Small makers of crop protection and veterinary liquids close their product in glass ampoules, in batches too small for a packaging line. Many still fill and seal by hand, which gives uneven doses and burnt fingers. They need a machine that doses liquid into open ampoules and seals the glass in a flame, with one operator loading empties and clearing finished ones. The liquids are not sterile. Spills and glass splinters are part of the day.

The first size is 2 ml. The dosing unit must also serve the 1, 5 and 10 ml sizes, whose other parts follow later. Customers have a mains socket and bottled propane and oxygen, but no compressed air.

We build 20 machines a year. We are a general machine builder with sawing, turning, milling, grinding, gear cutting, sheet metal work and welding. Suppliers offer castings, mouldings, forgings, printed parts, springs, coatings, heat treatment, and standard drive, gas and electrical parts.

| Subject | Target or limit |
|---|---|
| Ampoule | ISO 9187 form B, 2 ml: body 10.75 mm, stem 6 mm, open height 72 mm |
| Output at 2 ml | at least 10 a minute |
| Dose | 2 ml now, up to 10 ml later |
| Room for ampoules | 30 empties waiting; 600 finished |
| Force on a jammed ampoule | at most 60 N |
| Floor space, all fittings | 1,600 x 650 mm |
| Height; working surface | at most 1,500 mm; 700 to 900 mm |
| Mass | at most 100 kg |
| Supply | 230 V, one phase, 400 W |
| Someone leaning on the outlet end | 250 N |
| Duty | one shift, five days a week |
| Flame or supply lost | gas shuts by itself, EN 298 |
| Washing | dosing unit opens without tools |

---

**Six seconds for each ampoule**

Ten a minute leaves 6 s to move, fill, heat and close. I aim for just under 5 s. One shift then makes about 12.3 x 480 x 250 = 1.5 million strokes a year, so cams must be hard and springs lightly stressed.

Melting the rim shut needs no gripper, but the seal depends on how the bead happens to run. I pull the softened stem off instead. That costs a gripper and a place for the tips, and fixes the closed height.

For transport I compare a walking beam with a star wheel. From entry to exit I need seven steps of 18.3 mm, so a beam would be only 128 mm long, but it needs a lift as well as a stroke. A wheel needs one motion. Mine has 24 pockets on a 140 mm circle. The needle stands four pockets ahead of the flame, which puts 70 mm between the two stations.

**One shaft keeps the needle out of a moving wheel**

Separate motors for wheel, needle and gripper would depend on software to keep them apart. I put the wheel and both lifts on one camshaft. A four-pole motor at 1,350 rpm through a 60:1 worm turns it at 22.5 rpm. A Geneva drive steps the wheel during 165 degrees, and needle and gripper are up again at 190, just before it moves.

A steady shaft at the brief's 6 s would keep the needle down for 60 degrees, or 1 s. Two millilitres through a 1.1 mm bore would then leave at 2.1 m/s and splash. So the shaft halts for 2.2 s with needle and gripper down. The dose takes 2 s and leaves at about 1 m/s. The stem gets 115/135 + 2.2 = 3.1 s of flame before the pull. A cycle is 360/135 + 2.2 = 4.9 s, or 12.3 ampoules a minute.

The needle's spring gives 17 N at the top and its moving parts weigh about 0.5 kg. The gripper's spring gives 7.6 N, and what it lowers also weighs about 0.5 kg. Raising both together asks some 1.5 N m of the camshaft; with friction I allow 2.5. The limiter in the reducer slips at 6 N m, far below what motor and worm could deliver. Both levers are 2:1, so the cams stay small. Springs lower the rods, so a missed neck meets a spring and not the motor. The gripper's spring works at 8 x 7.6 x 12.7 / (3.14 x 0.8³) = 480 MPa, low for thin spring wire.

**Glass that jams, spins and tips over**

Between Geneva wheel and spindle sit three ball plungers of 27 N on a 35 mm radius, in 90 degree seats. They let go at 3 x 27 x 0.035 = 2.8 N m, or 41 N at a pocket; friction adds a little. They catch again every eight pockets, so the timing survives, and a sensor counting 24 flags stops the drive.

The discs are phenolic laminate, on which glass can spin without being scored. The lower disc is the larger and pushes near the foot, so an ampoule leaves upright. A 60 mm rubber roller reaches between the discs and spins the ampoule at 60 x 60/10.75 = 335 rpm, so the flame heats it all round. Pressed with about 4.5 N, the tyre needs at most 0.8 x 4.5 x 0.03 = 0.11 N m; its gear motor gives 0.28.

Empties lie on a belt in front of a panel that leans back 15 degrees, where they are easy to load, and must turn 75 degrees to stand up. A channel that twists over 145 mm does this without a moving part. It is awkward to mill, so it is sintered from PA12 powder. A 126 g steel pusher on the belt drives the row.

**Dose and grip**

A peristaltic pump is easy to clean, but its dose drifts as the tube wears. I choose a 16 mm piston: 201 mm² x 10 mm gives 2.0 ml, and 50 mm gives 10 ml. At 1 bar it needs 20 N plus seal friction; the lead screw stepper gives about 100 N. Barrel and piston are 316, with an FKM ring. The needle stops 37 mm above the ampoule's foot, 10 mm above the liquid, so it stays dry outside.

The gripper swings 58 degrees to drop each tip into a funnel. With the turret, at most 1.8 kg turns at a mean radius of at most 50 mm, so a half-second swing needs no more than about 0.08 N m; the stepper offers 0.9 N m through 4:1 gears. A 2.9 N spring shuts the jaws, which gives under 2 N on the stem. A 5.5 N solenoid opens them against 3.5 N.

**A plate that holds every station**

All stations round the wheel locate on one 12 mm aluminium plate, 670 x 440 mm, with the drive hung beneath it. Over 630 mm between the cross rails it sags about 0.2 mm under the 23 kg mechanism; a 6 mm plate would be eight times as limp. The polished 304 sheet above is only a skin. The frame is welded 304 tube.

At 20 machines a year I avoid tooling. Posts and rods are turned from 303 bar, mostly in plain steps. The wheel's guides, the Geneva drive's pan and the housing are laser-cut, then rolled or folded where needed, so they keep one thickness. Thick plates and most blocks are milled or sawn from 6061, with small holes drilled in jigs. Cams are C45, induction hardened. Motors, reducer, bearings, valves, sensors and switchgear are bought.

**Gas, leads and hoses**

Propane and oxygen each pass a solenoid valve, a needle valve and a flashback arrestor, then mix ahead of a single hose. A sintered plug in the nozzle stops a flame that strikes back. Only the EN 298 burner control, with its ultraviolet cell, feeds the valves. The emergency stop drops all drives and the gas.

Leads run under the table to the control box. The solenoid's pair passes through the hollow gripper column, with a loop for the lift.

**Building and washing it**

I weld the frame, build the mechanism on its plate and bolt that down. The control box, top sheet, housing with pump and infeed, and wheel follow, and then the posts, which are set on a gauge ampoule. The cheeks that carry the camshaft are screwed from below, so the drive comes out with the table top in place. Three thumb screws, reached through a window in the housing's back, free barrel and piston.

**Check against the brief**

- Ampoule: met; pockets are 11.2 mm wide for the 10.75 mm body.
- Output: met by calculation, 12.3 a minute against 10; the heating time is to be tested.
- Dose: met for volume, 2.0 and 10 ml; its evenness is to be tested.
- Room: met for 41 empties against 30. The tray holds about 850 finished ampoules against 600, close-packed, if the operator rakes them together.
- Jam force: 41 N worked out against 60, but not yet shown, as these plungers are sold as 20 to 40 N. At 40 N they let go at 3 x 40 x 0.035/0.07 = 60 N, before friction. So they must be screwed back, or softer ones fitted, until the wheel is measured to slip below 60 N.
- Size: met, 1,414 x 579 mm against 1,600 x 650, and about 1.3 m high at the product hose against 1.5. The surface is at 800 mm.
- Mass: estimated at 82 kg without the hood, for which 18 kg are left; to be weighed.
- Supply: met by calculation, without compressed air. The limiter holds the camshaft to 6 N m x 2.36 rad/s = 14 W, or 42 W at the motor if the worm passes only a third. With the motor's full-load losses of about 120 W and 90 W for the 24 V side, that makes 252 W of 400.
- Lean: met by calculation, at the corners of the end rim too. A corner load puts 250 x 237/209 = 283 N on the nearer of the tray's arms. Over 370 mm that makes 108 MPa in its 27 x 8 mm section, against about 210 for 304; a 5 mm arm would stand at 170. The corners overhang the arms on 32 x 3 mm bearers, where 250 N x 24 mm makes 125 MPa. Bearers 12 mm wide would see 333 MPa and bend, and 5 mm stock would fold too wide for the tray's corners to lie flat. The machine stays on its feet if its centre of mass lies 168 mm inside the right pair; I estimate 260 mm, to be checked.
- Duty: not shown; a year's 1.5 million strokes are to be tested, and the gear motors' life at 2,000 hours a year asked of their maker.
- Gas shut-off: met by the burner control, as both valves are normally closed; to be tested on each machine.
- Washing: met for barrel and piston; the two non-return valves stay screwed into the barrel and are flushed. They need a spanner, so this stays open: they must get knurled bodies, unless the buyer agrees to flushing.
- Spills and splinters: a lip seal, a wiper and an upstand round the roller's shaft guard the drive; to be tried with liquid and broken glass.

Some weak spots stay open. Nothing guards the wheel, needle and flame above the table, so a hood with a switch that trips the safety relay is needed before the machine can be called safe to sell. Its openings for ampoules, hoses and the flame's heat, their distance from the wheel and the flame sensor's view through it are to be worked out. The flame is lit by hand. Fingers can burn there, so before release a spark electrode at the nozzle must light it, driven by a burner control with an ignition output that trusts its ultraviolet cell only once the spark is off, as the cell sees sparks too. The electrode's holder and gap, and a way for its high-voltage lead clear of the sensors, are to be worked out. The last 22 or so ampoules of a batch stand beyond the belt and are pushed on by hand. To keep that hand from the wheel, 22 more empties must follow each batch and wait for the next at the infeed stop, which must be worked from outside the hood; that linkage is to be laid out with it. The pump doesn't suck back, so thin liquids may drip. Dripping solvent can catch fire at the flame, so before release an anti-drip valve must sit at the needle; whether it holds the last drop of a thin liquid, and how volatile a liquid may be, are to be tested. Only 11 mm is free between the needle's holder and its arm, so how the valve fits in is to be worked out. The silicone product hose must be tried with each solvent. The 10 ml size will need a 12-pocket wheel and run at half the output at most. None of these changes is in the model yet: it lacks the hood with its switch, the spark electrode and its burner control, the anti-drip valve, knurled bodies on the non-return valves, a way to work the infeed stop from outside the hood, and the 12-pocket wheel.

design.py (build123d, millimetres) builds the pieces and their assembly, and ends with product, the parts list, where each made piece names the folder of its shop programs. Its other words: bodies: what moves as one, the first standing still; joins: how the copies of a body hold; joints: a tree, each at 0 in the pose drawn; stops: copies that meet at the end of a range; loops: pins that close a linkage; couples: gears, screws, belts and cables; followers: pushed along until they touch; springs: their two ends; cables: drawn only; order: each copy with the way it comes from, and how far; show: about six seconds of the product at work; along: threaded on before the wire is fixed; pushed: stays until it is moved on; yearly: how many are made in a year; spec: the ratings, loads, sizes and flows of such a product; drives: what moves each axis; tools: tool points with their payload; unit: two parts of one bought reducer or screw. Part 1 of 6:

FILE: design.py
"""Single-head rotary machine that fills glass ampoules and pull-seals them in a flame, set up for the 2 ml size."""

import math
from functools import cache

from build123d import *

# x and y count from the star wheel's axis, heights from the table top.
# Other ampoule sizes take change parts (discs, guides, twist block, roller, jaws), which are left out

# Ampoule, ISO 9187, 2 ml
AMPOULE_D, AMPOULE_BODY, AMPOULE_STEM, AMPOULE_OPEN, AMPOULE_SEALED, GLASS = 10.75, 34, 6, 72, 60, 0.5
AMPOULE_PITCH = 11.1

# Table
TABLE = 800  # above the floor
TABLE_X0, TABLE_X1, TABLE_Y0, TABLE_Y1 = -648, 328, -267, 305
TABLE_L, TABLE_W = TABLE_X1 - TABLE_X0, TABLE_Y1 - TABLE_Y0
MID_X, MID_Y = (TABLE_X0 + TABLE_X1) / 2, (TABLE_Y0 + TABLE_Y1) / 2
SHEET = 2
TRIM, TRIM_T = 25, 3
TRIM_SCREW_IN = 15.5
LONG_SCREWS, END_SCREWS = (-440, 0, 440), (-240, -80, 80, 240)
ARM_Y = (-96, 113)  # rear faces of the tray arms
RAIL, BEAM, TUBE_WALL, TUBE_R = 25, 40, 2, 3  # frame tubes
INNER_W = TABLE_W - 2 * TRIM_T - 2 * RAIL
LEG_D, LEG_X, LEG_Y = 35, (-475, 155), (-220, 258)
BASE_Z, BASE_L = 40 - TABLE, 540  # underside and length of the base rails
FOOT_H = 24
PLATE_T, PLATE_X0, PLATE_X1, PLATE_Y0, PLATE_Y1 = 12, -495, 175, -237, 203  # mechanism plate
UNDER = -SHEET - PLATE_T
PLATE_BOLT_Y = (-170, 170)
LEG_L = UNDER - BEAM - BASE_Z - BEAM

# Star wheel and track
POCKETS, PITCH_R, POCKET_W = 24, 70, 11.2
INFEED_ANGLE, FILL_ANGLE, EXIT_ANGLE = 180, 210, 285  # the flame stands at 270
FLOOR, FLOOR_T, FLOOR_R = 13, 3, 77.5
UPPER_R, UPPER_Z, UPPER_T = 77, 36, 4
LOWER_R, LOWER_Z, LOWER_T = 77.5, 14, 3  # it lets go last and pushes at the foot, so no ampoule tips on leaving
HUB_D, HUB_PILOT, HUB_SCREW_R = 60, 24, 22
CAP_D, CAP_T = 30, 3
TRACK_W, GUIDE_T, GUIDE_LOW, GUIDE_TOP = 11.6, 3, 18, 33
GUIDE_R, GUIDE_FROM, GUIDE_TO = PITCH_R + TRACK_W / 2, 193, 257
GUIDE_FEET, NEAR_FEET, FAR_FEET = (228, 247), (70, 135), (85, 135)  # degrees round the wheel; mm along the outfeed
FOOT_W, FOOT_L, FOOT_T, FOOT_SCREW, FOOT_TOP_SCREW = 18, 18, 2, 11, 25
OUTFEED_L, FINGER_L, NEAR_NOTCH, QUEUE_FROM = 312, 50, 20, 45
FLOOR_POST_R, OUTFEED_POSTS = 50, (100, 152, 280)  # the last is shimmed until the floor plate lies level with the tray
TRAY_X, TRAY_Y0, TRAY_Y1, TRAY_L, TRAY_H, TRAY_T, TRAY_LIP = 324, -127, 139, 371, 40, 1, 7
STEP_DOWN, TRAY_STEP = 0.5, 0.05  # no edge catches a foot: from the infeed into a pocket, and from the floor plate to the tray, where a free ampoule stands
INFEED_FLOOR, TRAY_FLOOR, TRAY_ARM_T = FLOOR + STEP_DOWN, FLOOR - TRAY_STEP, 8
BEARER_AT, BEARER_W, BEARER_T, TRAY_PLAY = (0.5, 322), 32, 3, 1  # from the table's end; wide rather than thick, so that the folds clear the tray's corners
FENCE_Y, FENCE_W, FENCE_H = 25, 20, 35

# Spindle and Geneva drive
SPINDLE_D, SPINDLE_END, SPINDLE_TOP, SPINDLE_LOW = 20, 16, 38, -67.5
SPINDLE_SEATS = (-47, -15)  # undersides of the two 6004 bearings
SPINDLE_SHOULDERS, SPINDLE_KEYS = (-54, LOWER_Z - 1), (-60.5, 27)
SPINDLE_HOUSING_D, SPINDLE_FLANGE_D, SPINDLE_FLANGE_T, SPINDLE_SCREW_R = 52, 80, 8, 34
GENEVA_C, GENEVA_Z, GENEVA_T, GENEVA_SCREW_R = 120, -68, 8, 22
GENEVA_R, CRANK_R = GENEVA_C * math.cos(math.pi / POCKETS), GENEVA_C * math.sin(math.pi / POCKETS)
PIN_D, SLOT_W, LOCK_R, LOCK_PLAY, LOCK_RELIEF_R = 6, 6.7, 10, 0.1, 50
PIN_THROW = CRANK_R + (SLOT_W - PIN_D) / 2 - LOCK_PLAY  # the pin runs on one flank, and leaves the wheel where the locking disc can enter
CAM_Y, CAM_Z = -100, -166
CRANK_X = -math.sqrt(GENEVA_C**2 - CAM_Y**2)
CRANK_BEARING = math.degrees(math.atan2(CAM_Y, CRANK_X))
CRANK_TURN, CRANK_D, CRANK_DISC_Z, CRANK_END = -30, 12, -75, -146
BLOCK_TOP, BLOCK_H, BLOCK_W = -78, 44.8, 52
PILLAR_D, PILLARS, PILOT_D, PILOT_L = 20, ((-15, -40), (15, -40)), 9, 6  # their pilots fix the Geneva's centre distance
MITRE_TEETH, MITRE_M, MITRE_BACK, MITRE_FACE, MITRE_HUB, MITRE_PIN = 24, 2, 40, 11, 38, 34
BLOCK_LOW, BLOCK_SINK = BLOCK_TOP - BLOCK_H, 8

# Overload clutch between Geneva wheel and spindle
# Three balls, each pressed by 27 N into a 90 degree seat, let go at 2.8 N m, 41 N at a pocket; friction adds a little. They catch again every eight pockets, so the timing is kept.
CLUTCH_D, CLUTCH_PILOT, CLUTCH_FACE, CLUTCH_TOP, CLUTCH_WASHER_D = 98, 28, GENEVA_Z + GENEVA_T + 0.1, -41, 50
DETENT_R, DETENT_M, DETENT_L, DETENT_BALL, DETENT_STROKE, DETENT_SEAT = 35, 10, 19, 6, 2, 4.8
FLAG_Z, FLAG_D, WHEEL_SENSOR_ANGLE, WHEEL_BLOCK_R, WHEEL_BLOCK_T, WHEEL_BLOCK_SCREWS = -46, 7, 165, 60, 12, (-10, 10)

# Guards of the Geneva drive and the mitre gears
PAN_T, PAN_HALF, PAN_FRONT, PAN_CORNER, PAN_POSTS = 1.5, 119.5, -123, (24, -73), ((-105, 100), (100, 100), (-108, -110))
UPPER_POST, LOWER_POST = 40, 20
PAN_LID_Z = UNDER - UPPER_POST - PAN_T
PAN_Z = PAN_LID_Z - LOWER_POST - PAN_T
SHELL_ROOM, SHELL_WALL, SHELL_EAR, SHELL_LUG = 28, 2.5, 5, 8
SHELL_BOLTS, SHELL_SCREWS = ((-37, 28), (28, -37)), ((0, -36), (0, -45))

# Camshaft, levers and main drive
CAMSHAFT_D, CAMSHAFT_END_D, CAMSHAFT_X0, CAMSHAFT_X1 = 20, 18, -213, 125
CAM_T, CAM_HUB_D, CAM_HUB_L, ROLLER_R = 10, 36, 14, 8
PIVOT_Z, LEVER_T, LEVER_OFF, PIVOT_D = -122, 10, 6.5, 12
NEEDLE_TIMING, GRIPPER_TIMING = (65, 125, 190), (75, 115, 190)  # camshaft degrees: down, starts to rise, up
CHEEK_T, LEFT_CHEEK_X, RIGHT_CHEEK_X = 12, -177, 122
LEFT_CHEEK = ((-180, -135), (-160, -182), (-130, -218), (-70, -218), (-30, -180))
RIGHT_CHEEK = ((-175, -120), (-148, -180), (-125, -212), (-55, -212), (15, -140))
EAR_L, EAR_H, EAR_SCREW = 25, 20, 16  # screwed from below: the whole drive comes down with the table top in place
CHEEK_WINDOW, CHEEK_WINDOW_Z = 50, -70
CHEEK_PIN_D, CHEEK_PIN_L, CHEEK_PIN_IN, CHEEK_PIN_DEEP = 6, 20, 10, 11.5  # pressed into the cheeks
CHEEK_SEAT_D, CHEEK_SLOT_L, CHEEK_LEAD = 6.02, 8, 0.5  # in the plate: a hole for the front dowel, and for the rear one a slot that takes up the error in their distance
UNIT_BOLTS, CAM_SENSOR_R = 90, 39  # UCFL204
REDUCER_FACE, REDUCER_L, WORM_OFF, REDUCER_FLANGE, BOLT_R = 36.5, 78, 40, 70, 37.5  # size 40 reducer, IEC 63 B14 motor
REDUCER_X = RIGHT_CHEEK_X - REDUCER_FACE
LIMITER_D, LIMITER_L = 44, 15  # its disc springs and setting nut
MOTOR_D, MOTOR_L, MOTOR_FLANGE = 122, 190, 90

# Needle post
NEEDLE_X, NEEDLE_Y = PITCH_R * math.cos(math.radians(FILL_ANGLE)), PITCH_R * math.sin(math.radians(FILL_ANGLE))
POST_X, NEEDLE_LIFT = -138, 40
PEDESTAL_D, PEDESTAL_H, PEDESTAL_SCREW_R, SLEEVE_D, SLEEVE_TOP, SLEEVE_LOW = 50, 21, 19, 24, 84, -20
ROD_D, ROD_TOP, STEM_D, STEM_L = 14, 159, 8, 60
COLLAR_D, COLLAR_H = 22, 14
HEAD_D, HEAD_TOP = 18, 187
ARM_D, ARM_Z, ARM_X0, ARM_X1 = 10, 174, -162, -50
TUBE_D, NEEDLE_TUBE_Z0, NEEDLE_TUBE_Z1, HOLDER_Z, NEEDLE_TIP = 6, 150, 235, 145, 90
NEEDLE_REACH = NEEDLE_Y - CAM_Y  # pivot to cam roller, and cam roller to tip roller
ROD_LOW = PIVOT_Z + NEEDLE_LIFT / 2 + ROLLER_R
FORK_Z, FORK_T, GUIDE_PIN_OFF, GUIDE_PIN_L = ROD_LOW + 6, 12, 30, 120

# Burner
BURNER_X, BURNER_Y, BURNER_Z = -217, -117, 64
BURNER_ROLL = 7  # the tube is turned in its clamp until the flame meets the stem 57 above the ampoule's foot
BURNER_FLANGE, BURNER_SCREW_R, BURNER_SLEEVE, BURNER_SLEEVE_H, FLANGE_T = 60, 23, 28, 31, 4
BURNER_STEM_D, BURNER_STEM_L, BURNER_CLAMP_Z = 16, 66, 18
YOKE_X, YOKE_Y, YOKE_Z, YOKE_H, YOKE_GAP, YOKE_FLOOR = 28, 50, 32, 45, 32, 10
DRUM_D, TRUNNION_D = 28, 8
BURNER_TAIL, BURNER_BEND, BURNER_BEND_R, NOZZLE_GAP, NOZZLE_L = -285, 55, 18, 20, 16
TAIL_L, GAS_HOSE_BORE, BARB_D = 16, 5, 6
BARRIER_D, BARRIER_L = 4.5, 4  # sintered plug behind the orifice: a flame that strikes back dies there, ahead of all the mixed gas
NOZZLE_PITCH, BURNER_THREAD_L, BURNER_CHAMFER = 0.5, 9, 0.4  # the nozzle screws onto the tube, M6 x 0.5
NOZZLE_RELIEF_D, NOZZLE_RELIEF = TUBE_D + 0.2, 1.5
REST_X, REST_SLEEVE_H, REST_STEM_D, REST_CLAMP_Z = -147, 40, 10, 20
POST_FLANGE, POST_SCREW_R = 47, 18

# Spin roller
SPIN_Y, TYRE_D, TYRE_Z, TYRE_H, SPIN_CORE = -104, 60, 17.5, 18, 36
SPIN_FLANGE_D, SPIN_FLANGE_Z = 50, 4
SPIN_PIVOT, SPIN_TAIL, SPIN_ARM_T, SPIN_SHOULDER, SPIN_BUSH, SPIN_WASHER = 84, -22, 9.9, 12, (8, 10, 10), (8.4, 16, 1.6)
SPIN_MOTOR_Z = UNDER - SPIN_SHOULDER + SPIN_WASHER[2]  # the arm lies on two PTFE washers, clear of the plate
SPIN_LUG, SPIN_STOP_PLAY, SPIN_BLOCK_Y = (24, -31), 1.5, -34
GEAR_MOTOR_SCREWS = ((25, -9), (25, 9), (-8, -9), (-8, 9))
SPIN_SEATS, SPIN_BEARING = (SPIN_MOTOR_Z + SPIN_ARM_T, 4), (12, 21, 5)  # undersides, and sizes, of two 6801 bearings
SPIN_HOUSING_D, SPIN_HOUSING_TOP, SPIN_FOOT_D, SPIN_FOOT_T, SPIN_SCREWS = 26, 10, 40, 3, ((-16.5, 0), (16.5, 0))
UPSTAND_D, UPSTAND_H, SPIN_ROOM, COUPLING_Z = 35, 8, 2.5, SPIN_MOTOR_Z + 5.5

# Gripper
COLUMN_Y, GRIPPER_LIFT, SWING = -200, 50, 58
JAW_REACH = -PITCH_R - COLUMN_Y
RING_D, RING_T, RING_BORE, RING_BODY, RING_SCREW_R = 78, 3, 49, 60, 34
TURRET_D, TURRET_TOP = 40, 41
TURRET_SEATS, TURRET_GEAR_D, TURRET_LOW, TURRET_POCKET = (-32, -13), 36, -56, 18
COLUMN_ROD_D, COLUMN_ROD_R, COLUMN_ROD_L, CORE_D = 6, 12, 71, 10
ROD_SCREW_SINK, CORE_SCREW_WAY = 3.5, Vector(1, 0, 0).rotate(Axis.Z, 300)
DISC_D, DISC_Z, DISC_T, DISC_HUB, BOX_Z = 56, 96, 8, 32, 118
BOX_W, BOX_FRONT, BOX_REAR, BOX_TOP, BOX_WALL, BOX_FLOOR, COVER_T = 26, 29, -28, 146, 7, 3, 1
BOX_SCREWS, COVER_SIDE_Z = ((-10, 0), (9, 9)), 124
JAW_Z, JAW_ARM, JAW_TAIL, JAW_STROKE, JAW_OPEN, JAW_HALF = 131, 16, 7, 4, 11, 3.6
JAW_PIVOT = JAW_REACH - JAW_ARM
JAW_BITE = 0.5  # each jaw would shut so far past the stem, so the spring squeezes it
NOSE_D, NOSE_L, NOSE_FRONT, NOSE_SLIT = 12, 26, JAW_PIVOT + 4, 19
GRIP_SLEEVE_D, GRIP_SLEEVE_END, GRIP_TUBE_L = 8, 76, 58
SOLENOID_L, PLUNGER_END, JAW_SPRING_L = 25, 20, 14
SOLENOID_FACE = BOX_REAR + BOX_WALL + SOLENOID_L
GRIPPER_REACH = CAM_Y - COLUMN_Y
CORE_LOW = PIVOT_Z + GRIPPER_LIFT / 2 + ROLLER_R
TAPPET_H, TAPPET_SOCKET = 19, 6
HEAD_STEM_D, HEAD_STEM_L, HEAD_FLANGE_T = 8, 62, 5.5  # the head is drawn up by as much as 45 for taller ampoules
DISC_TOP = BOX_Z - HEAD_FLANGE_T
CORE_TOP, CORE_SCREW_Z, HEAD_STEM_LOW = DISC_TOP - 1, DISC_TOP - 5, DISC_TOP - HEAD_STEM_L
GEAR_TEETH, PINION_TEETH, GEAR_M, GEAR_Z, GEAR_W = 72, 18, 1, -48, 8
STEPPER_X, STEPPER_Z, STEPPER_PLATE_T = -(GEAR_TEETH + PINION_TEETH) * GEAR_M / 2, -57, 3
STEPPER_POSTS, HOME_SENSOR = ((-29, -22), (-35, 18), (3, 34)), (30, 26)  # from the stepper's axis
WASTE_X, WASTE_Y = JAW_REACH * math.sin(math.radians(SWING)), COLUMN_Y + JAW_REACH * math.cos(math.radians(SWING))
FUNNEL_D, FUNNEL_TOP, FUNNEL_SOCKET = 54, 96, 72
SPOUT_D, SPOUT_WALL, SPOUT_LOW, SPOUT_COLLAR = 22, 1, -46, 32

# The tips slide down a chute to a pan under the table's right end, away from the drive
CHUTE_D, CHUTE_WALL, CHUTE_L, CHUTE_Z, CHUTE_SLOPE, CHUTE_TURN, CHUTE_WINDOW = 30, 1.5, 170, -50, 40, 45, 80
BIN_W, BIN_L, BIN_H, BIN_RIM, BIN_T = 162, 265, 100, 12, 0.8  # GN 1/4, EN 631
BIN_Y, SHELF_X, SHELF_Z, SHELF_T, SHELF_SCREWS, SHELF_SCREW_Z = 26, LEG_X[1] + BEAM / 2, -179, 2, (-70, 10), -38

# Sensor posts: x, y and height of the arm
SENSOR_POSTS = ((-68, -188, 89), (69, -184, 59))
SENSOR_SLEEVE, SENSOR_SLEEVE_H, SENSOR_CLAMP_Z, SENSOR_ROD_D, SENSOR_ROD_L, SENSOR_ROD_TOP = 25, 52, 42, 15, 65, 11
SENSOR_ARM_D, SENSOR_ARM_BACK, SENSOR_ARM_L, SENSOR_AT, SENSOR_FLAT = 8, 14, 54, 26, 2.5
SENSOR_L, SENSOR_H, SENSOR_T, SENSOR_HOLES, SENSOR_EDGE = 26, 18, 8, 18, 4
EYE_R, EYE_Z = 94, 20
LEAD_HOLES = ((-49, -225), (39, -228))
LEAD_SLEEVE = ((44, -225, 13), (50, -221, 29))  # its ends, on the right lead
EYE_HOLE, HOUSING_HOLE = (-97, -56), (-400, 120)

# Infeed: ampoules lie square to the leaning panel and are twisted upright about one line
LEAN, POLE_Y, POLE_Z, TWIST_X0, TWIST_X1 = 15, -12, 33, -285, -140
LIE_Y = POLE_Y - POLE_Y * math.sin(math.radians(LEAN)) + (POLE_Z - INFEED_FLOOR) * math.cos(math.radians(LEAN))
LIE_Z = POLE_Z - POLE_Y * math.cos(math.radians(LEAN)) - (POLE_Z - INFEED_FLOOR) * math.sin(math.radians(LEAN))
TWIST_START, TWIST_SCREWS = -310, ((-255, 24), (-120, 19))
TWIST_BACK, TWIST_TAPER_X = 17, -195  # the back face, and where it starts to close in: 2 mm of wall stay behind the channel's corner
TWIST_NOTCH = (-270, -248)  # takes off the feather edge where the channel's rear wall rises from the block
BELT_T, BELT_W, BELT_FROM, PULLEY_D, PULLEY_X = 1.2, 25, 9, 16, (-585, -318)
PULLEY_V = -AMPOULE_D / 2 - BELT_T - PULLEY_D / 2
BACK_RAIL_T, BACK_RAIL_X1, BACK_RAIL_V0, BACK_RAIL_V1 = 6, -235, -34, 13
BED_SCREWS, BED_X0, BED_X1, BED_T, BED_W = (-500, -425, -350), -572, -331, 10, 40
JOURNAL_D, BRACKET_T, BRACKET_SCREWS = 8, 6, (-562, -542)  # the drive pulley's outer bearing
PUSHER_X, PUSHER = -572.5, (40, 10, 40)
TOP_GUIDE_X0, TOP_GUIDE_X1, TOP_GUIDE_T, TOP_GUIDE_W, TOP_GUIDE_SCREW = -500, -287, 8, 16, 7
TOP_GUIDE_V = AMPOULE_D / 2 + 0.8  # too close for one ampoule to climb the next
RAMP_FROM = 80.3  # where the twist block's front wall starts to close in on the wheel
STOP_X, STOP_Y, STOP_Z, STOP_TURN, STOP_POST_D, STOP_ROD_D = -170, 47, 53, -33, 12, 5
STOP_GRIP_AT, STOP_SLIDE, STOP_TIP_D, STOP_TIP_L = 27, 12, 2, 12
STOP_ROD_BACK, STOP_ROD_FRONT = STOP_POST_D / 2 + STOP_SLIDE, STOP_Y / math.sin(math.radians(-STOP_TURN)) - STOP_SLIDE

# Housing
PANEL_X0, PANEL_X1, PANEL_T, PANEL_V0, PANEL_V1 = -620, -290, 2, -37, 406
PANEL_SCREW_IN, PANEL_SCREW_V = 7, (-2, 128, 244, 360)  # the lowest also holds the back rail
PANEL_SCREW_X = (PANEL_X1 - PANEL_SCREW_IN, PANEL_X0 + PANEL_SCREW_IN)
CLIP_X, CLIP_W, CLIP_H, CLIP_T, CLIP_FOOT = (-316, -484), 14, 24, 1.5, 17
CLIP_V, CLIP_SCREW_V = TOP_GUIDE_V + TOP_GUIDE_T, 26
GAUGE_X, GAUGE_V, GAUGE_D = -353, 290, 80
SIDE_FLANGE, HOUSING_BACK, HOUSING_H, LID_T, LID_TOP = 18, 250, 428, 1.5, 431.5
SIDE_FEET, LID_SCREWS, LID_WINDOW_X, LID_WINDOW_W = (60, 190), (40, 390), -440, 230
FLAME_EYE, FLAME_AIM = (PANEL_X1 - SIDE_FLANGE, 92, 180), (12, -53, 72)  # it looks over the ampoules at the flame just behind the stem
CELL_D, CELL_AT, CELL_L, CELL_SCREWS, CELL_FLANGE = 16, 34, 45, (-15, 15), (44, 24, 3)
BOTTLE_X, BOTTLE_Y = -490, 170

# Dosing pump
DOSE_STROKE = 10  # 2 ml; every dose ends at the top of the barrel, so none stands in it
PUMP_Y, PUMP_Z, PUMP_STROKE, PUMP_BORE, PUMP_LEAD = 185, 110, 50, 16, 8
PUMP_W, PUMP_BACK, PUMP_FRONT, PUMP_T, PUMP_SPAN = 70, 24, -48, 10, 96
PUMP_X = PANEL_X1 - SIDE_FLANGE - PUMP_BACK
BARREL_Y, BARREL_L, BARREL_DEPTH, BARREL_SCREW_R, BARREL_FLANGE_T, PORT_X = -24, 80, 65, 19, 4, 7
BARREL_SPIGOT, BARREL_LEAD, BARREL_LEAD_ANGLE = 3, 2.5, 20  # the O-ring's lead-in, ISO 3601-2
PUMP_RODS, PUMP_WALL_SCREWS, PUMP_SENSOR = ((-27, -12), (27, -12)), (-26, 26), (-18, -36)
CARRIAGE_T, PISTON_L, PISTON_PILOT, GUIDE_RING = 15, 74, 10, (13, 4, 60.5)  # the ring: its groove, width and height on the piston
CARRIAGE_HOME, CARRIAGE_Z = PUMP_SPAN - PUMP_STROKE - CARRIAGE_T, PUMP_SPAN - DOSE_STROKE - CARRIAGE_T

# Gas mixer
MIXER_L, MIXER_T, MIXER_TOP, MIXER_H, MIXER_BORE_Z, GAS_PORTS = 90, 25, -2, 32, -21, (-33, 33)  # a valve's coil swings past its neighbour
MIXER_Y, MIXER_SCREWS = -95, ((-10, -10), (10, -10))
G18, G18_PITCH = 9.728, 0.907  # G1/8 pipe thread
ARRESTOR_L, UNION_L, NEEDLE_VALVE_L, GAS_VALVE_L, TEE_L, BARB_L, PUSH_IN_L = 55, 28, 40, 42, 24, 25, 23
NEEDLE_VALVE_AT = ARRESTOR_L + UNION_L  # each valve hangs on a union, so it is turned to face forward
GAS_VALVE_AT, GAS_VALVE_SCREWS, GAS_PANEL_T = NEEDLE_VALVE_AT + NEEDLE_VALVE_L + UNION_L, (12, 30), 3

# Control box
CASE_X, CASE_W, CASE_H, CASE_D, CASE_FRONT, CASE_T = -347, 210, 420, 160, -236, 1.5
DOOR_TOP = -30
CASE_BOLTS = tuple((CASE_X + dx, CASE_FRONT + dy) for dx in (-85, 85) for dy in (25, 135))
CHASSIS_Y, CHASSIS_W, CHASSIS_Z0, CHASSIS_Z1, CHASSIS_T = -86, 190, -404, -68, 2
CHASSIS_SCREWS = tuple((dx, z) for dx in (-87, 87) for z in (-396, -76))
DOOR_SCREWS = tuple((dx, z) for dx in (-96, 96) for z in (UNDER - CASE_H + 10, DOOR_TOP - 10))
BOARD_L, BOARD_W, BOARD_T, BOARD_Z, BOARD_POST = 160, 90, 1.6, -128, 10
BOARD_HOLES = tuple((x, y) for x in (-75, 75) for y in (-40, 40))
SENSOR_PLUGS = ("camshaft", "turret home", "pump home", "wheel", "ampoule", "gripper high", "gripper low")
LOAD_PLUGS = ("roller", "jaws", "belt", "inverter")
PLUGS = {**{name: (-62 + 12 * k, 37) for k, name in enumerate(SENSOR_PLUGS)}, "swing": (32, 37), "pump": (56, 37),
         **{name: (-62 + 11 * k, -37) for k, name in enumerate(LOAD_PLUGS)}, "flame": (-16, -37), "heat": (-3, -37), "buttons": (10, -37), "dose": (24, -37), "supply": (48, -37)}
DIN_X, DIN_L, DIN_Z, DIN_SCREWS = -36, 110, (-235, -345), (-45, 45)
INVERTER_X, INVERTER_Z, INVERTER_SCREWS = 58, -265, ((-26, 59), (26, -59))
CONTROLS = ("start", "stop", "emergency stop", "main switch", "gas", "reset", "dose", "heat", "speed")
BUTTONS = dict(zip(CONTROLS, [(x, z) for z in (-80, -125, -170) for x in (-60, 0, 60)]))
DOOR_STUD, FRAME_STUD = (40, -380), (CASE_X, -205)  # for earth wires
ENTRY_Y, ENTRY_Z = -160, -55
ENTRY_HOLES = tuple((10 * k - 35, dz) for dz in (6, -6) for k in range(8))
GLANDS = ((-60, -170), (60, -170))

# Fits and screws
RUN, SLIP, PRESS = 0.05, 0.03, 0.03  # off a shaft that runs or slips; off the hole of a press fit
TIGHT = 0.02  # off the hole for a dowel pin, off a pilot that locates
SEAT = 0.01  # on a ball bearing's shaft (k5), where it is pressed, and on its housing (H7), where it slides in
RIVET_NUTS = {4: (6, 10, 4.5), 5: (7, 12, 5.5), 8: (11, 16.5, 8)}  # reduced head: hole, length, thread
CLINCH_NUTS = {3: (4.2, 6.3, 1.5), 4: (5.4, 7.9, 2)}  # hole, body, its height
GROMMETS = {12: (8, 2, 16), 14: (10, 1.5, 18), 25: (19, 2, 31)}  # by their hole: bore, sheet, flange
WASHER_T, PROBE_GAP = 1.6, 1
PITCH = {3: 0.5, 4: 0.7, 5: 0.8, 6: 1.0, 8: 1.25, 10: 1.5}
CLEAR = {3: 3.4, 4: 4.5, 5: 5.5, 6: 6.6, 8: 9, 10: 11}
RELIEF = 1.5  # the groove that a thread runs out into
THUMB_SCREWS = {"large": (21, 7, 5, 12), "medium": (16, 6, 5, 8), "collar": (16, 6, 4, 9), "small": (12, 4, 4, 9)}  # head, its height, thread, length

X, Y, Z = Vector(1, 0, 0), Vector(0, 1, 0), Vector(0, 0, 1)
UP, DOWN = (Align.CENTER, Align.CENTER, Align.MIN), (Align.CENTER, Align.CENTER, Align.MAX)
CUT = Mode.SUBTRACT


# ---------------------------------------------------------------- features


def polar(r, angle, x=0, y=0):
    return x + r * math.cos(math.radians(angle)), y + r * math.sin(math.radians(angle))


def circle_of(r, count, start=90, x=0, y=0):
    return [polar(r, start + 360 * k / count, x, y) for k in range(count)]


def level(spots, z):
    return [(x, y, z) for x, y in spots]


def section(corners):
    """A half section through the Z axis from (radius, z) corners."""
    with BuildSketch(Plane.XZ) as half:
        with BuildLine():
            Polyline(*corners, close=True)
        make_face()
    return half.sketch


def turned(start, *steps, edge=0.5):
    """A stepped round body along Z: each step is (diameter, the z where it ends). Outer corners are chamfered."""
    corners, z0 = [(0, start)], start
    for k, (d, z1) in enumerate(steps):
        before, after = steps[k - 1][0] if k else 0, steps[k + 1][0] if k + 1 < len(steps) else 0
        low, high = (min(edge, (d - other) / 5) if d - other > 0.9 else 0 for other in (before, after))
        corners += [(d / 2 - low, z0), (d / 2, z0 + low)] if low else [(d / 2, z0)]
        corners += [(d / 2, z1 - high), (d / 2 - high, z1)] if high else [(d / 2, z1)]
        z0 = z1
    revolve(section([*corners, (0, z0)]), Axis.Z)


def bored(start, *steps, leads=(0.5, 0.5)):
    """A stepped bore along Z, with lead-in chamfers at its lower and upper mouth."""
    corners, z0 = [], start
    for d, z1 in steps:
        corners += [(d / 2, z0), (d / 2, z1)]
        z0 = z1
    if leads[0]:
        corners[:1] = [(corners[0][0] + leads[0], start), (corners[0][0], start + leads[0])]
    if leads[1]:
        corners[-1:] = [(corners[-1][0], z0 - leads[1]), (corners[-1][0] + leads[1], z0)]
    revolve(section([(0, start), *corners, (0, z0)]), Axis.Z, mode=CUT)


def groove(d0, d1, z, width):
    revolve(section([(d0 / 2, z), (d1 / 2, z), (d1 / 2, z + width), (d0 / 2, z + width)]), Axis.Z, mode=CUT)


def holes(spots, out, d, depth, lead=0, point=False):
    """Holes that enter at the spots, in a face that looks along out."""
    with Locations(*[Plane(spot, z_dir=out) for spot in spots]):
        Cylinder(d / 2, depth, align=DOWN, mode=CUT)
        if lead:
            Cone(d / 2, d / 2 + lead, lead, align=DOWN, mode=CUT)
        if point:
            with Locations((0, 0, -depth)):
                Cone(0, d / 2, 0.3 * d, align=DOWN, mode=CUT)


def tapped(spots, out, m, depth):
    """Blind threads; the drill goes three pitches deeper."""
    holes(spots, out, m, depth)
    holes(spots, out, round(m - PITCH[m], 1), depth + 3 * PITCH[m], point=True)


def countersunk(spots, out, m, depth):
    """For ISO 10642 screws."""
    holes(spots, out, CLEAR[m], depth, lead=(2.24 * m - CLEAR[m]) / 2)


def block(x0, x1, y0, y1, z0, z1, mode=Mode.ADD):
    with Locations(((x0 + x1) / 2, (y0 + y1) / 2, (z0 + z1) / 2)):
        Box(abs(x1 - x0), abs(y1 - y0), abs(z1 - z0), mode=mode)


def rod(spot, along, d, length, mode=Mode.ADD):
    with Locations(Plane(spot, z_dir=along)):
        Cylinder(d / 2, length, align=UP, mode=mode)


def outline(corners, radius=0, plane=Plane.XY):
    with BuildSketch(plane) as face:
        with BuildLine():
            Polyline(*corners, close=True)
        make_face()
        if radius:
            fillet(face.vertices(), radius)
    return face.sketch


def hexagon(across, z0, z1, mode=Mode.ADD):
    with BuildSketch(Plane.XY.offset(z0)) as face:
        RegularPolygon(across / 2, 6, major_radius=False)
    extrude(face.sketch, z1 - z0, mode=mode)


def shaft_keyway(d, z, width, length, depth):
    """DIN 6885 keyway on the +X side of a shaft along Z."""
    with BuildSketch(Plane((d / 2 - depth, 0, z), x_dir=Z, z_dir=X)) as slot:
        SlotOverall(length, width)
    extrude(slot.sketch, depth + 1, mode=CUT)


def hub_keyway(width, to, z0, z1):
    block(0, to, -width / 2, width / 2, z0, z1, CUT)


def flange(a, b, t, height):
    """Folds a flange up from the edge a to b of a blank that lies on z = 0, to the left of that edge. The inner radius is t."""
    a, b = Vector(*a), Vector(*b)
    along = (b - a).normalized()
    with BuildSketch(Plane(b, x_dir=along.cross(Z), z_dir=-along)) as fold:
        with Locations((0, 2 * t)):
            Circle(2 * t)
            Circle(t, mode=CUT)
        Rectangle(2 * t, 2 * t, align=(Align.MIN, Align.MIN), mode=Mode.INTERSECT)
        with Locations((t, 2 * t)):
            Rectangle(t, height - 2 * t, align=(Align.MIN, Align.MIN))
    extrude(fold.sketch, (b - a).length, dir=-along)


def square_tube(side, length):
    """Along X, about the origin."""
    with BuildSketch(Plane.YZ) as tube:
        RectangleRounded(side, side, TUBE_R)
        RectangleRounded(side - 2 * TUBE_WALL, side - 2 * TUBE_WALL, TUBE_R - TUBE_WALL, mode=CUT)
    extrude(tube.sketch, length / 2, both=True)


def angle_bar(w, h, length):
    """Along X, with the corner on the axis and the legs along +Y and +Z."""
    extrude(outline([(0, 0), (w, 0), (w, TRIM_T), (TRIM_T, TRIM_T), (TRIM_T, h), (0, h)], plane=Plane.YZ), length / 2, both=True)


def flank(m, teeth, backlash):
    """(radius, half angle) along one side of a 20 degree involute tooth, root to tip."""
    pitch, involute = m * teeth / 2, lambda a: math.tan(a) - a
    base, root = pitch * math.cos(math.radians(20)), pitch - 1.25 * m
    half = (math.pi * m / 2 - backlash) / (2 * pitch) + involute(math.radians(20))
    first = max(base, root)
    points = [(r, half - involute(math.acos(min(1, base / r)))) for r in (first + (pitch + m - first) * k / 4 for k in range(5))]
    return [(root, half), *points] if root < base else points


def spur_teeth(m, teeth, z, width):
    side = flank(m, teeth, 0.08)
    tooth = [(r, -a) for r, a in side] + side[::-1]
    extrude(outline([polar(r, math.degrees(a) + 360 * k / teeth) for k in range(teeth) for r, a in tooth], plane=Plane.XY.offset(z)), width, dir=Z)


# ---------------------------------------------------------------- places


def at(x=0, y=0, z=0, turn=0):
    return Pos(x, y, TABLE + z) * Rot(0, 0, turn)


def facing(x, y, z, out, side=None):
    """A place whose z points along out, and whose x along side."""
    return Location(Plane((x, y, TABLE + z), x_dir=side, z_dir=out))


def toward(x, y, z, out):
    return Location(Plane((x, y, z), z_dir=out))


def spot(place, x=0, y=0, z=0):
    """A point of that place, as x, y and height above the table."""
    p = (place * Pos(x, y, z)).position
    return p.X, p.Y, p.Z - TABLE


def chute_at(x):
    """y and height of the chute's axis where it passes x."""
    return spot(CHUTE, (x - WASTE_X) / CHUTE_WAY.X)[1:]


LIE = Vector(0, -math.cos(math.radians(LEAN)), math.sin(math.radians(LEAN)))
INFEED = facing(0, LIE_Y, LIE_Z, LIE, X)  # x along the belt, y up the panel, z along a lying ampoule
OUTFEED = at(*polar(PITCH_R, EXIT_ANGLE), 0, EXIT_ANGLE + 90)
COLUMN = at(0, COLUMN_Y)
ARM_AXIS = facing(0, COLUMN_Y, JAW_Z, Y, Z)  # z along the gripper's arm, x up
CAMSHAFT = facing(0, CAM_Y, CAM_Z, X, Z)  # z along the shaft, x toward the keys
PUMP = at(PUMP_X, PUMP_Y, PUMP_Z, -90)
CHASSIS = facing(CASE_X, CHASSIS_Y, 0, -Y, X)
DOOR = facing(CASE_X, CASE_FRONT - CASE_T, 0, -Y, X)
GAS_PANEL = facing(TABLE_X0, MIXER_Y, 0, -X, -Y)
MIXER = GAS_PANEL * Pos(0, 0, GAS_PANEL_T)
RAIL_OUT = TRACK_W / 2 + GUIDE_T
FEET = [*[at(*polar(GUIDE_R + GUIDE_T, a), 0, a) for a in GUIDE_FEET],
        *[OUTFEED * Pos(s, -RAIL_OUT) * Rot(0, 0, -90) for s in NEAR_FEET],
        *[OUTFEED * Pos(s, RAIL_OUT) * Rot(0, 0, 90) for s in FAR_FEET]]
EYE = at(*polar(EYE_R, FILL_ANGLE), EYE_Z, FILL_ANGLE - 90)
FLOOR_POSTS = [*circle_of(FLOOR_POST_R, 3), *[spot(OUTFEED, s)[:2] for s in OUTFEED_POSTS]]
FLANGE_SCREWS = [*circle_of(BURNER_SCREW_R, 4, 0, BURNER_X, BURNER_Y), *circle_of(POST_SCREW_R, 3, 90, REST_X, BURNER_Y),
                 *circle_of(POST_SCREW_R, 3, 60, *SENSOR_POSTS[0][:2]), *circle_of(POST_SCREW_R, 3, 240, *SENSOR_POSTS[1][:2])]
PEDESTAL_SCREWS = circle_of(PEDESTAL_SCREW_R, 3, 30, POST_X, NEEDLE_Y)
RING_SCREWS = circle_of(RING_SCREW_R, 3, 90, 0, COLUMN_Y)
FOOT_SCREWS = [spot(foot, FOOT_SCREW)[:2] for foot in FEET]
EYE_SCREWS = [spot(EYE, s * SENSOR_HOLES / 2)[:2] for s in (-1, 1)]
SIDE_SCREWS = [(x, y) for x in PANEL_SCREW_X for y in SIDE_FEET]
PLATE_BOLTS = [(x, y) for x in LEG_X for y in PLATE_BOLT_Y]
CHEEK_SCREWS = [(x + CHEEK_T / 2, y) for x, side in ((LEFT_CHEEK_X, LEFT_CHEEK), (RIGHT_CHEEK_X, RIGHT_CHEEK)) for y in (side[0][0] - EAR_SCREW, side[-1][0] + EAR_SCREW)]
PILLAR_SPOTS = [(CRANK_X + x, CAM_Y + y) for x, y in PILLARS]
STEPPER_SPOTS = [(STEPPER_X + x, COLUMN_Y + y) for x, y in STEPPER_POSTS]
SPIN_BLOCK_SCREWS = [(SPIN_TAIL + dx, SPIN_Y + SPIN_BLOCK_Y) for dx in (-10, 10)]
SPIN_STOP = polar(SPIN_STOP_PLAY / 2, math.degrees(math.atan2(SPIN_LUG[1], SPIN_LUG[0] - SPIN_PIVOT)) + 90, SPIN_LUG[0], SPIN_Y + SPIN_LUG[1])
SPIN_ARM_SCREWS = [(SPIN_PIVOT, SPIN_Y), SPIN_STOP]
LONG_TRIM_SCREWS = [(MID_X + dx, y) for y in (TABLE_Y0 + TRIM_SCREW_IN, TABLE_Y1 - TRIM_SCREW_IN) for dx in LONG_SCREWS]
END_TRIM_SCREWS = [(x, MID_Y + dy) for x in (TABLE_X0 + TRIM_SCREW_IN, TABLE_X1 - TRIM_SCREW_IN) for dy in END_SCREWS]
CHEEK_PINS = [(x + CHEEK_T / 2, y) for x, side in ((LEFT_CHEEK_X, LEFT_CHEEK), (RIGHT_CHEEK_X, RIGHT_CHEEK)) for y in (side[0][0] + CHEEK_PIN_IN, side[-1][0] - CHEEK_PIN_IN)]
CHEEK_SEATS, CHEEK_SLOTS = CHEEK_PINS[::2], CHEEK_PINS[1::2]
DETENTS = circle_of(DETENT_R, 3)
WHEEL_BLOCK = at(*polar(WHEEL_BLOCK_R, WHEEL_SENSOR_ANGLE), PAN_LID_Z + PAN_T, WHEEL_SENSOR_ANGLE)
WHEEL_BLOCK_SPOTS = [spot(WHEEL_BLOCK, 0, y)[:2] for y in WHEEL_BLOCK_SCREWS]
CHUTE = at(WASTE_X, WASTE_Y, CHUTE_Z, CHUTE_TURN) * Rot(0, CHUTE_SLOPE, 0) * Rot(90, 0, 0)  # x down the chute, y up
CHUTE_WAY = Vector(*spot(CHUTE, 1)) - Vector(*spot(CHUTE))
SIGHT = (Vector(FLAME_AIM) - Vector(FLAME_EYE)).normalized()
SIGHT_LINE = Plane(FLAME_EYE, x_dir=SIGHT.cross(Z).cross(SIGHT), z_dir=-SIGHT)  # z back along the flame sensor, x up
BED_V = PULLEY_V + (PULLEY_D - BED_T) / 2
VALVE_SCREWS = [(x, MIXER_TOP - MIXER_H - GAS_VALVE_AT - down) for x in GAS_PORTS for down in GAS_VALVE_SCREWS]
NEMA_SCREWS = [(x, y) for x in (-15.5, 15.5) for y in (-15.5, 15.5)]  # NEMA 17


# ---------------------------------------------------------------- frame and table


def make_long_rail():
    with BuildPart() as rail:
        square_tube(RAIL, TABLE_L - 2 * TRIM_T)
        holes([(x, 0, RAIL / 2) for x in LONG_SCREWS], Z, RIVET_NUTS[4][0], TUBE_WALL, 0.5)
    return rail.part


def make_end_rail():
    with BuildPart() as rail:
        square_tube(RAIL, INNER_W)
        holes([(x, 0, RAIL / 2) for x in END_SCREWS], Z, RIVET_NUTS[4][0], TUBE_WALL, 0.5)
        holes([(MID_Y - MIXER_Y + x, -RAIL / 2, z + SHEET + RAIL / 2) for x, z in MIXER_SCREWS], -Y, RIVET_NUTS[5][0], TUBE_WALL, 0.5)
    return rail.part


def make_cross_rail():
    with BuildPart() as rail:
        square_tube(BEAM, INNER_W)
        holes([(y - MID_Y, 0, BEAM / 2) for y in PLATE_BOLT_Y], Z, RIVET_NUTS[8][0], TUBE_WALL, 0.5)
        holes([(y - MID_Y, 0, -BEAM / 2) for y in LEG_Y], -Z, 5, TUBE_WALL)  # vents the legs
        holes([(y - MID_Y, -BEAM / 2, SHELF_SCREW_Z - UNDER + BEAM / 2) for y in SHELF_SCREWS], -Y, RIVET_NUTS[5][0], TUBE_WALL, 0.5)
    return rail.part


def make_leg():
    with BuildPart() as leg:
        with BuildSketch():
            Circle(LEG_D / 2)
            Circle(LEG_D / 2 - TUBE_WALL, mode=CUT)
        extrude(amount=LEG_L)
    return leg.part


def make_base_rail():
    with BuildPart() as rail:
        square_tube(BEAM, BASE_L)
        holes([(y - MID_Y, 0, -BEAM / 2) for y in LEG_Y], -Z, 13, TUBE_WALL)  # M10 rivet nuts
        holes([(0, BEAM / 2, 0)], Y, 5, TUBE_WALL)  # vents the tie
    return rail.part


def make_tie_rail():
    with BuildPart() as rail:
        square_tube(BEAM, LEG_X[1] - LEG_X[0] - BEAM)
    return rail.part


def make_mechanism_plate():
    top = -SHEET
    with BuildPart() as plate:
        with BuildSketch(Plane.XY.offset(UNDER)):
            with Locations((PLATE_X0, PLATE_Y0)):
                Rectangle(PLATE_X1 - PLATE_X0, PLATE_Y1 - PLATE_Y0, align=(Align.MIN, Align.MIN))
            with Locations(*[(x, y - 10) for x, y in LEAD_HOLES]):
                SlotCenterToCenter(20, 18, 90, mode=CUT)  # room for the grommets
        extrude(amount=PLATE_T)
        holes([(0, 0, top)], Z, SPINDLE_HOUSING_D, PLATE_T)
        holes([(0, COLUMN_Y, top)], Z, RING_BODY, PLATE_T)
        holes([(POST_X, NEEDLE_Y, top)], Z, SLEEVE_D, PLATE_T)
        holes([(WASTE_X, WASTE_Y, top)], Z, SPOUT_D + 0.3, PLATE_T)
        holes([(POST_X, NEEDLE_Y + GUIDE_PIN_OFF, top)], Z, 8 - TIGHT, PLATE_T, 0.5)
        holes(level([(BURNER_X, BURNER_Y), (REST_X, BURNER_Y), EYE_HOLE], top), Z, 18, PLATE_T)
        holes([(0, SPIN_Y, top)], Z, SPIN_FOOT_D + 2 * SPIN_ROOM, PLATE_T)
        holes([(*HOUSING_HOLE, top)], Z, 34, PLATE_T)
        holes([(STOP_X, STOP_Y, top)], Z, CLEAR[5], PLATE_T)
        countersunk(level(PLATE_BOLTS, top), Z, 8, PLATE_T)
        holes(level(PILLAR_SPOTS, top), Z, PILOT_D, PLATE_T, lead=(2.24 * 6 - PILOT_D) / 2)  # countersunk for M6
        holes(level(CHEEK_SEATS, UNDER), -Z, CHEEK_SEAT_D, PLATE_T, CHEEK_LEAD)
        with BuildSketch(Plane.XY.offset(UNDER)):
            with Locations(*CHEEK_SLOTS):
                SlotOverall(CHEEK_SLOT_L, CHEEK_SEAT_D, 90)
        extrude(amount=PLATE_T, mode=CUT)
        chamfer(plate.edges(Select.LAST).group_by(Axis.Z)[0], CHEEK_LEAD)
        holes(level(RING_SCREWS + EYE_SCREWS, top), Z, 3, PLATE_T)
        holes(level(FLANGE_SCREWS + PEDESTAL_SCREWS + FOOT_SCREWS + FLOOR_POSTS[:-1] + STEPPER_SPOTS + SPIN_BLOCK_SCREWS + SIDE_SCREWS[:2] + [*TWIST_SCREWS, *PAN_POSTS, FRAME_STUD], top), Z, 4, PLATE_T)
        holes(level(circle_of(SPINDLE_SCREW_R, 3, 30), top), Z, 5, PLATE_T)
        holes(level([*SPIN_ARM_SCREWS, *CHEEK_SCREWS, *CASE_BOLTS], top), Z, 6, PLATE_T)
    return plate.part


def make_top_sheet():
    openings = [(CLEAR[3], RING_SCREWS + EYE_SCREWS), (CLEAR[5], [(STOP_X, STOP_Y)]),
                (CLEAR[4], FLANGE_SCREWS + PEDESTAL_SCREWS + FOOT_SCREWS + FLOOR_POSTS + SIDE_SCREWS + list(TWIST_SCREWS) + LONG_TRIM_SCREWS + END_TRIM_SCREWS),
                (SPINDLE_HOUSING_D + 0.6, [(0, 0)]), (RING_BODY + 0.6, [(0, COLUMN_Y)]), (SLEEVE_D + 0.6, [(POST_X, NEEDLE_Y)]), (SPOUT_D + 0.6, [(WASTE_X, WASTE_Y)]),
                (UPSTAND_D + 0.3, [(0, SPIN_Y)]), (18, [(BURNER_X, BURNER_Y)]), (12, [(REST_X, BURNER_Y), *LEAD_HOLES, EYE_HOLE]), (25, [HOUSING_HOLE])]
    with BuildPart() as sheet:
        with BuildSketch(Plane.XY.offset(-SHEET)):
            with Locations((MID_X, MID_Y)):
                RectangleRounded(TABLE_L - 2 * TRIM_T - 1, TABLE_W - 2 * TRIM_T - 1, 2)
            for d, spots in openings:
                with Locations(*spots):
                    Circle(d / 2, mode=CUT)
        extrude(amount=SHEET)
    return sheet.part


def trim(length, screws):
    """Mitred edge angle, lying on its top face."""
    angle_bar(TRIM, TRIM, length)
    for s in (-1, 1):
        extrude(outline([(s * length / 2, 0), (s * length / 2, TRIM), (s * (length / 2 - TRIM), TRIM)]), TRIM, dir=Z, mode=CUT)
    countersunk([(x, TRIM_SCREW_IN, 0) for x in screws], -Z, 4, TRIM_T)


def make_long_trim():
    with BuildPart() as edge:
        trim(TABLE_L - 0.4, LONG_SCREWS)
    return edge.part


def make_end_trim():
    with BuildPart() as edge:
        trim(TABLE_W - 0.4, END_SCREWS)
        holes([(MIXER_Y - MID_Y + x, 0, TRIM_T - z) for x, z in MIXER_SCREWS], -Y, CLEAR[5], TRIM_T)
    return edge.part


def make_fence():
    middle = (FENCE_Y + TABLE_Y1) / 2
    with BuildPart() as fence:
        angle_bar(FENCE_W, FENCE_H, TABLE_Y1 - FENCE_Y)
        countersunk([(MID_Y + dy - middle, TRIM_SCREW_IN + FENCE_W - TRIM, TRIM_T) for dy in END_SCREWS[2:]], Z, 4, TRIM_T)
    return fence.part


def make_tray():
    t, inset = TRAY_T, 2 * TRAY_T
    with BuildPart() as tray:
        front = [(0, TRAY_Y1 - inset), (0, 4), (inset + 1.5, 4), (inset + 1.5, 2), (inset, 2)]  # open to the outfeed, with a bend relief
        extrude(outline([(inset, TRAY_Y0 + inset), (TRAY_L - inset, TRAY_Y0 + inset), (TRAY_L - inset, TRAY_Y1 - inset), *front]), t, dir=Z)
        flange((inset, TRAY_Y0 + inset), (TRAY_L - inset, TRAY_Y0 + inset), t, TRAY_H)
        flange((TRAY_L - inset, TRAY_Y0 + inset), (TRAY_L - inset, TRAY_Y1 - inset), t, TRAY_H)
        flange((TRAY_L - inset, TRAY_Y1 - inset), (0, TRAY_Y1 - inset), t, TRAY_H)
        flange((inset, 2), (inset, TRAY_Y0 + inset), t, TRAY_LIP)
    return tray.part

def make_tray_arm():
    """x runs out from the table's end, y up. The hook at its tip keeps the tray."""
    top, reach, tail = TRAY_FLOOR - TRAY_T, TRAY_X + TRAY_L - TABLE_X1 + TRAY_PLAY, SHELF_X - TABLE_X1
    rail, low, root = -SHEET - RAIL, UNDER - BEAM, BEARER_AT[0]
    with BuildPart() as arm:  # the tail is welded under the end rail and to the cross rail, so it bears a 250 N lean on the tray
        extrude(outline([(tail, low), (25, low), (72, -22), (reach + 6, -8), (reach + 6, top + 6), (reach, top + 6), (reach, top), (root, top),
                         (root, rail + 3), (root - 3, rail), (tail, rail)]), TRAY_ARM_T, dir=Z)
        for x in BEARER_AT:
            block(x - 0.1, x + BEARER_W + 0.1, top - BEARER_T, top, 0, TRAY_ARM_T, CUT)
    return arm.part


def make_tray_bearer():
    """Let into the arms; its upturned ends keep the tray in line with the outfeed."""
    t = BEARER_T
    near, far = TRAY_Y0 - TRAY_PLAY + t, TRAY_Y1 + TRAY_PLAY - t
    with BuildPart() as bearer:
        block(0, BEARER_W, near, far, 0, t)
        flange((0, near), (BEARER_W, near), t, TRAY_H + t)
        flange((BEARER_W, far), (0, far), t, TRAY_H + t)
    return bearer.part


# ---------------------------------------------------------------- star wheel and track


def pocket_disc(radius, thickness):
    """Of laminate, on which the glass spins without being scored."""
    with BuildSketch() as disc:
        Circle(radius)
        with PolarLocations(PITCH_R + 10, POCKETS):
            SlotCenterToCenter(20, POCKET_W, mode=CUT)
        fillet(disc.vertices().filter_by(lambda v: abs(math.hypot(v.X, v.Y) - radius) < 0.01), 1.5)
    extrude(disc.sketch, thickness)
    holes([(0, 0, thickness)], Z, HUB_PILOT, thickness)


def make_upper_disc():
    with BuildPart() as disc:
        pocket_disc(UPPER_R, UPPER_T)
        holes([(0, -HUB_SCREW_R, UPPER_T)], Z, 5, UPPER_T)
    return disc.part


def make_lower_disc():
    with BuildPart() as disc:
        pocket_disc(LOWER_R, LOWER_T)
        holes([(0, HUB_SCREW_R, LOWER_T)], Z, 5, LOWER_T)
        countersunk(level(circle_of(HUB_SCREW_R, 3, 270), LOWER_T), Z, 4, LOWER_T)
    return disc.part


def make_wheel_hub():
    low, under, top = SPINDLE_SHOULDERS[1], LOWER_Z + LOWER_T, UPPER_Z + UPPER_T - 0.5
    with BuildPart() as hub:
        turned(low, (HUB_PILOT - SLIP, under), (HUB_D, UPPER_Z), (HUB_PILOT - SLIP, top), edge=0.3)
        bored(low, (SPINDLE_END, top), leads=(0.5, 0.3))
        hub_keyway(5, SPINDLE_END / 2 + 2.3, low, top)
        holes([(0, -HUB_SCREW_R, UPPER_Z)], Z, 5 - TIGHT, UPPER_Z - under, 0.3)
        tapped(level(circle_of(HUB_SCREW_R, 3), under), -Z, 4, 9)
    return hub.part


def make_wheel_cap():
    with BuildPart() as cap:
        turned(0, (CAP_D, CAP_T), edge=0.8)
        bored(0, (CLEAR[6], CAP_T), leads=(0, 0))
    return cap.part


def make_floor_plate():
    with BuildPart() as floor:
        with BuildSketch() as plan:
            Circle(FLOOR_R)
            with Locations(Pos(*polar(PITCH_R, EXIT_ANGLE)) * Rot(0, 0, EXIT_ANGLE + 90)):
                Rectangle(OUTFEED_L + 20, 2 * RAIL_OUT - 0.4, align=(Align.MIN, Align.CENTER))
            with Locations((TRAY_X - 0.5, 0)):
                Rectangle(100, 100, align=(Align.MIN, Align.CENTER), mode=CUT)
            Circle(SPINDLE_HOUSING_D / 2 + 4, mode=CUT)
        extrude(amount=FLOOR_T)
        countersunk(level(FLOOR_POSTS, FLOOR_T), Z, 4, FLOOR_T)
    return floor.part


def make_outer_guide():
    with BuildPart() as guide:
        low, out = GUIDE_LOW, GUIDE_R + GUIDE_T
        revolve(section([(GUIDE_R, low), (out, low), (out, GUIDE_TOP), (GUIDE_R, GUIDE_TOP)]), Axis.Z, GUIDE_TO - GUIDE_FROM)
        holes([(*polar(out + 0.5, FILL_ANGLE - GUIDE_FROM), EYE_Z + SENSOR_T / 2)], Vector(*polar(1, FILL_ANGLE - GUIDE_FROM)), 5.5, GUIDE_T + 1)
        for angle in GUIDE_FEET:  # countersunk from the track's side
            holes([(*polar(GUIDE_R - 0.3, angle - GUIDE_FROM), FOOT_TOP_SCREW)], -Vector(*polar(1, angle - GUIDE_FROM)), CLEAR[3], GUIDE_T + 1, lead=1.96)
    return guide.part


def make_guide_foot():
    t = FOOT_T
    with BuildPart() as foot:
        block(2 * t, FOOT_L, -FOOT_W / 2, FOOT_W / 2, 0, t)
        fillet(foot.edges().filter_by(Axis.Z).group_by(Axis.X)[-1], 2)
        flange((2 * t, FOOT_W / 2), (2 * t, -FOOT_W / 2), t, GUIDE_TOP)
        holes([(FOOT_SCREW, 0, t)], Z, CLEAR[4], t)
        holes([(t, 0, FOOT_TOP_SCREW)], X, CLEAR[3], t)
    return foot.part


def make_near_rail():
    with BuildPart() as rail:
        extrude(outline([(-4, GUIDE_LOW), (NEAR_NOTCH, GUIDE_LOW), (NEAR_NOTCH, FLOOR + 0.5), (OUTFEED_L, FLOOR + 0.5), (OUTFEED_L, GUIDE_TOP), (-4, GUIDE_TOP)], 2), GUIDE_T, dir=Z)
        countersunk([(s, FOOT_TOP_SCREW, 0) for s in NEAR_FEET], -Z, 3, GUIDE_T)
    return rail.part


def make_exit_finger():
    """The far rail of the outfeed; its nose reaches between the two discs and lifts the ampoules out of their pockets."""
    with BuildPart() as rail:
        extrude(outline([(-4, GUIDE_LOW), (FINGER_L, GUIDE_LOW), (FINGER_L, FLOOR + 0.5), (OUTFEED_L, FLOOR + 0.5), (OUTFEED_L, GUIDE_TOP), (-4, GUIDE_TOP)], 2), GUIDE_T, dir=Z)
        countersunk([(s, FOOT_TOP_SCREW, GUIDE_T) for s in FAR_FEET], Z, 3, GUIDE_T)
    return rail.part
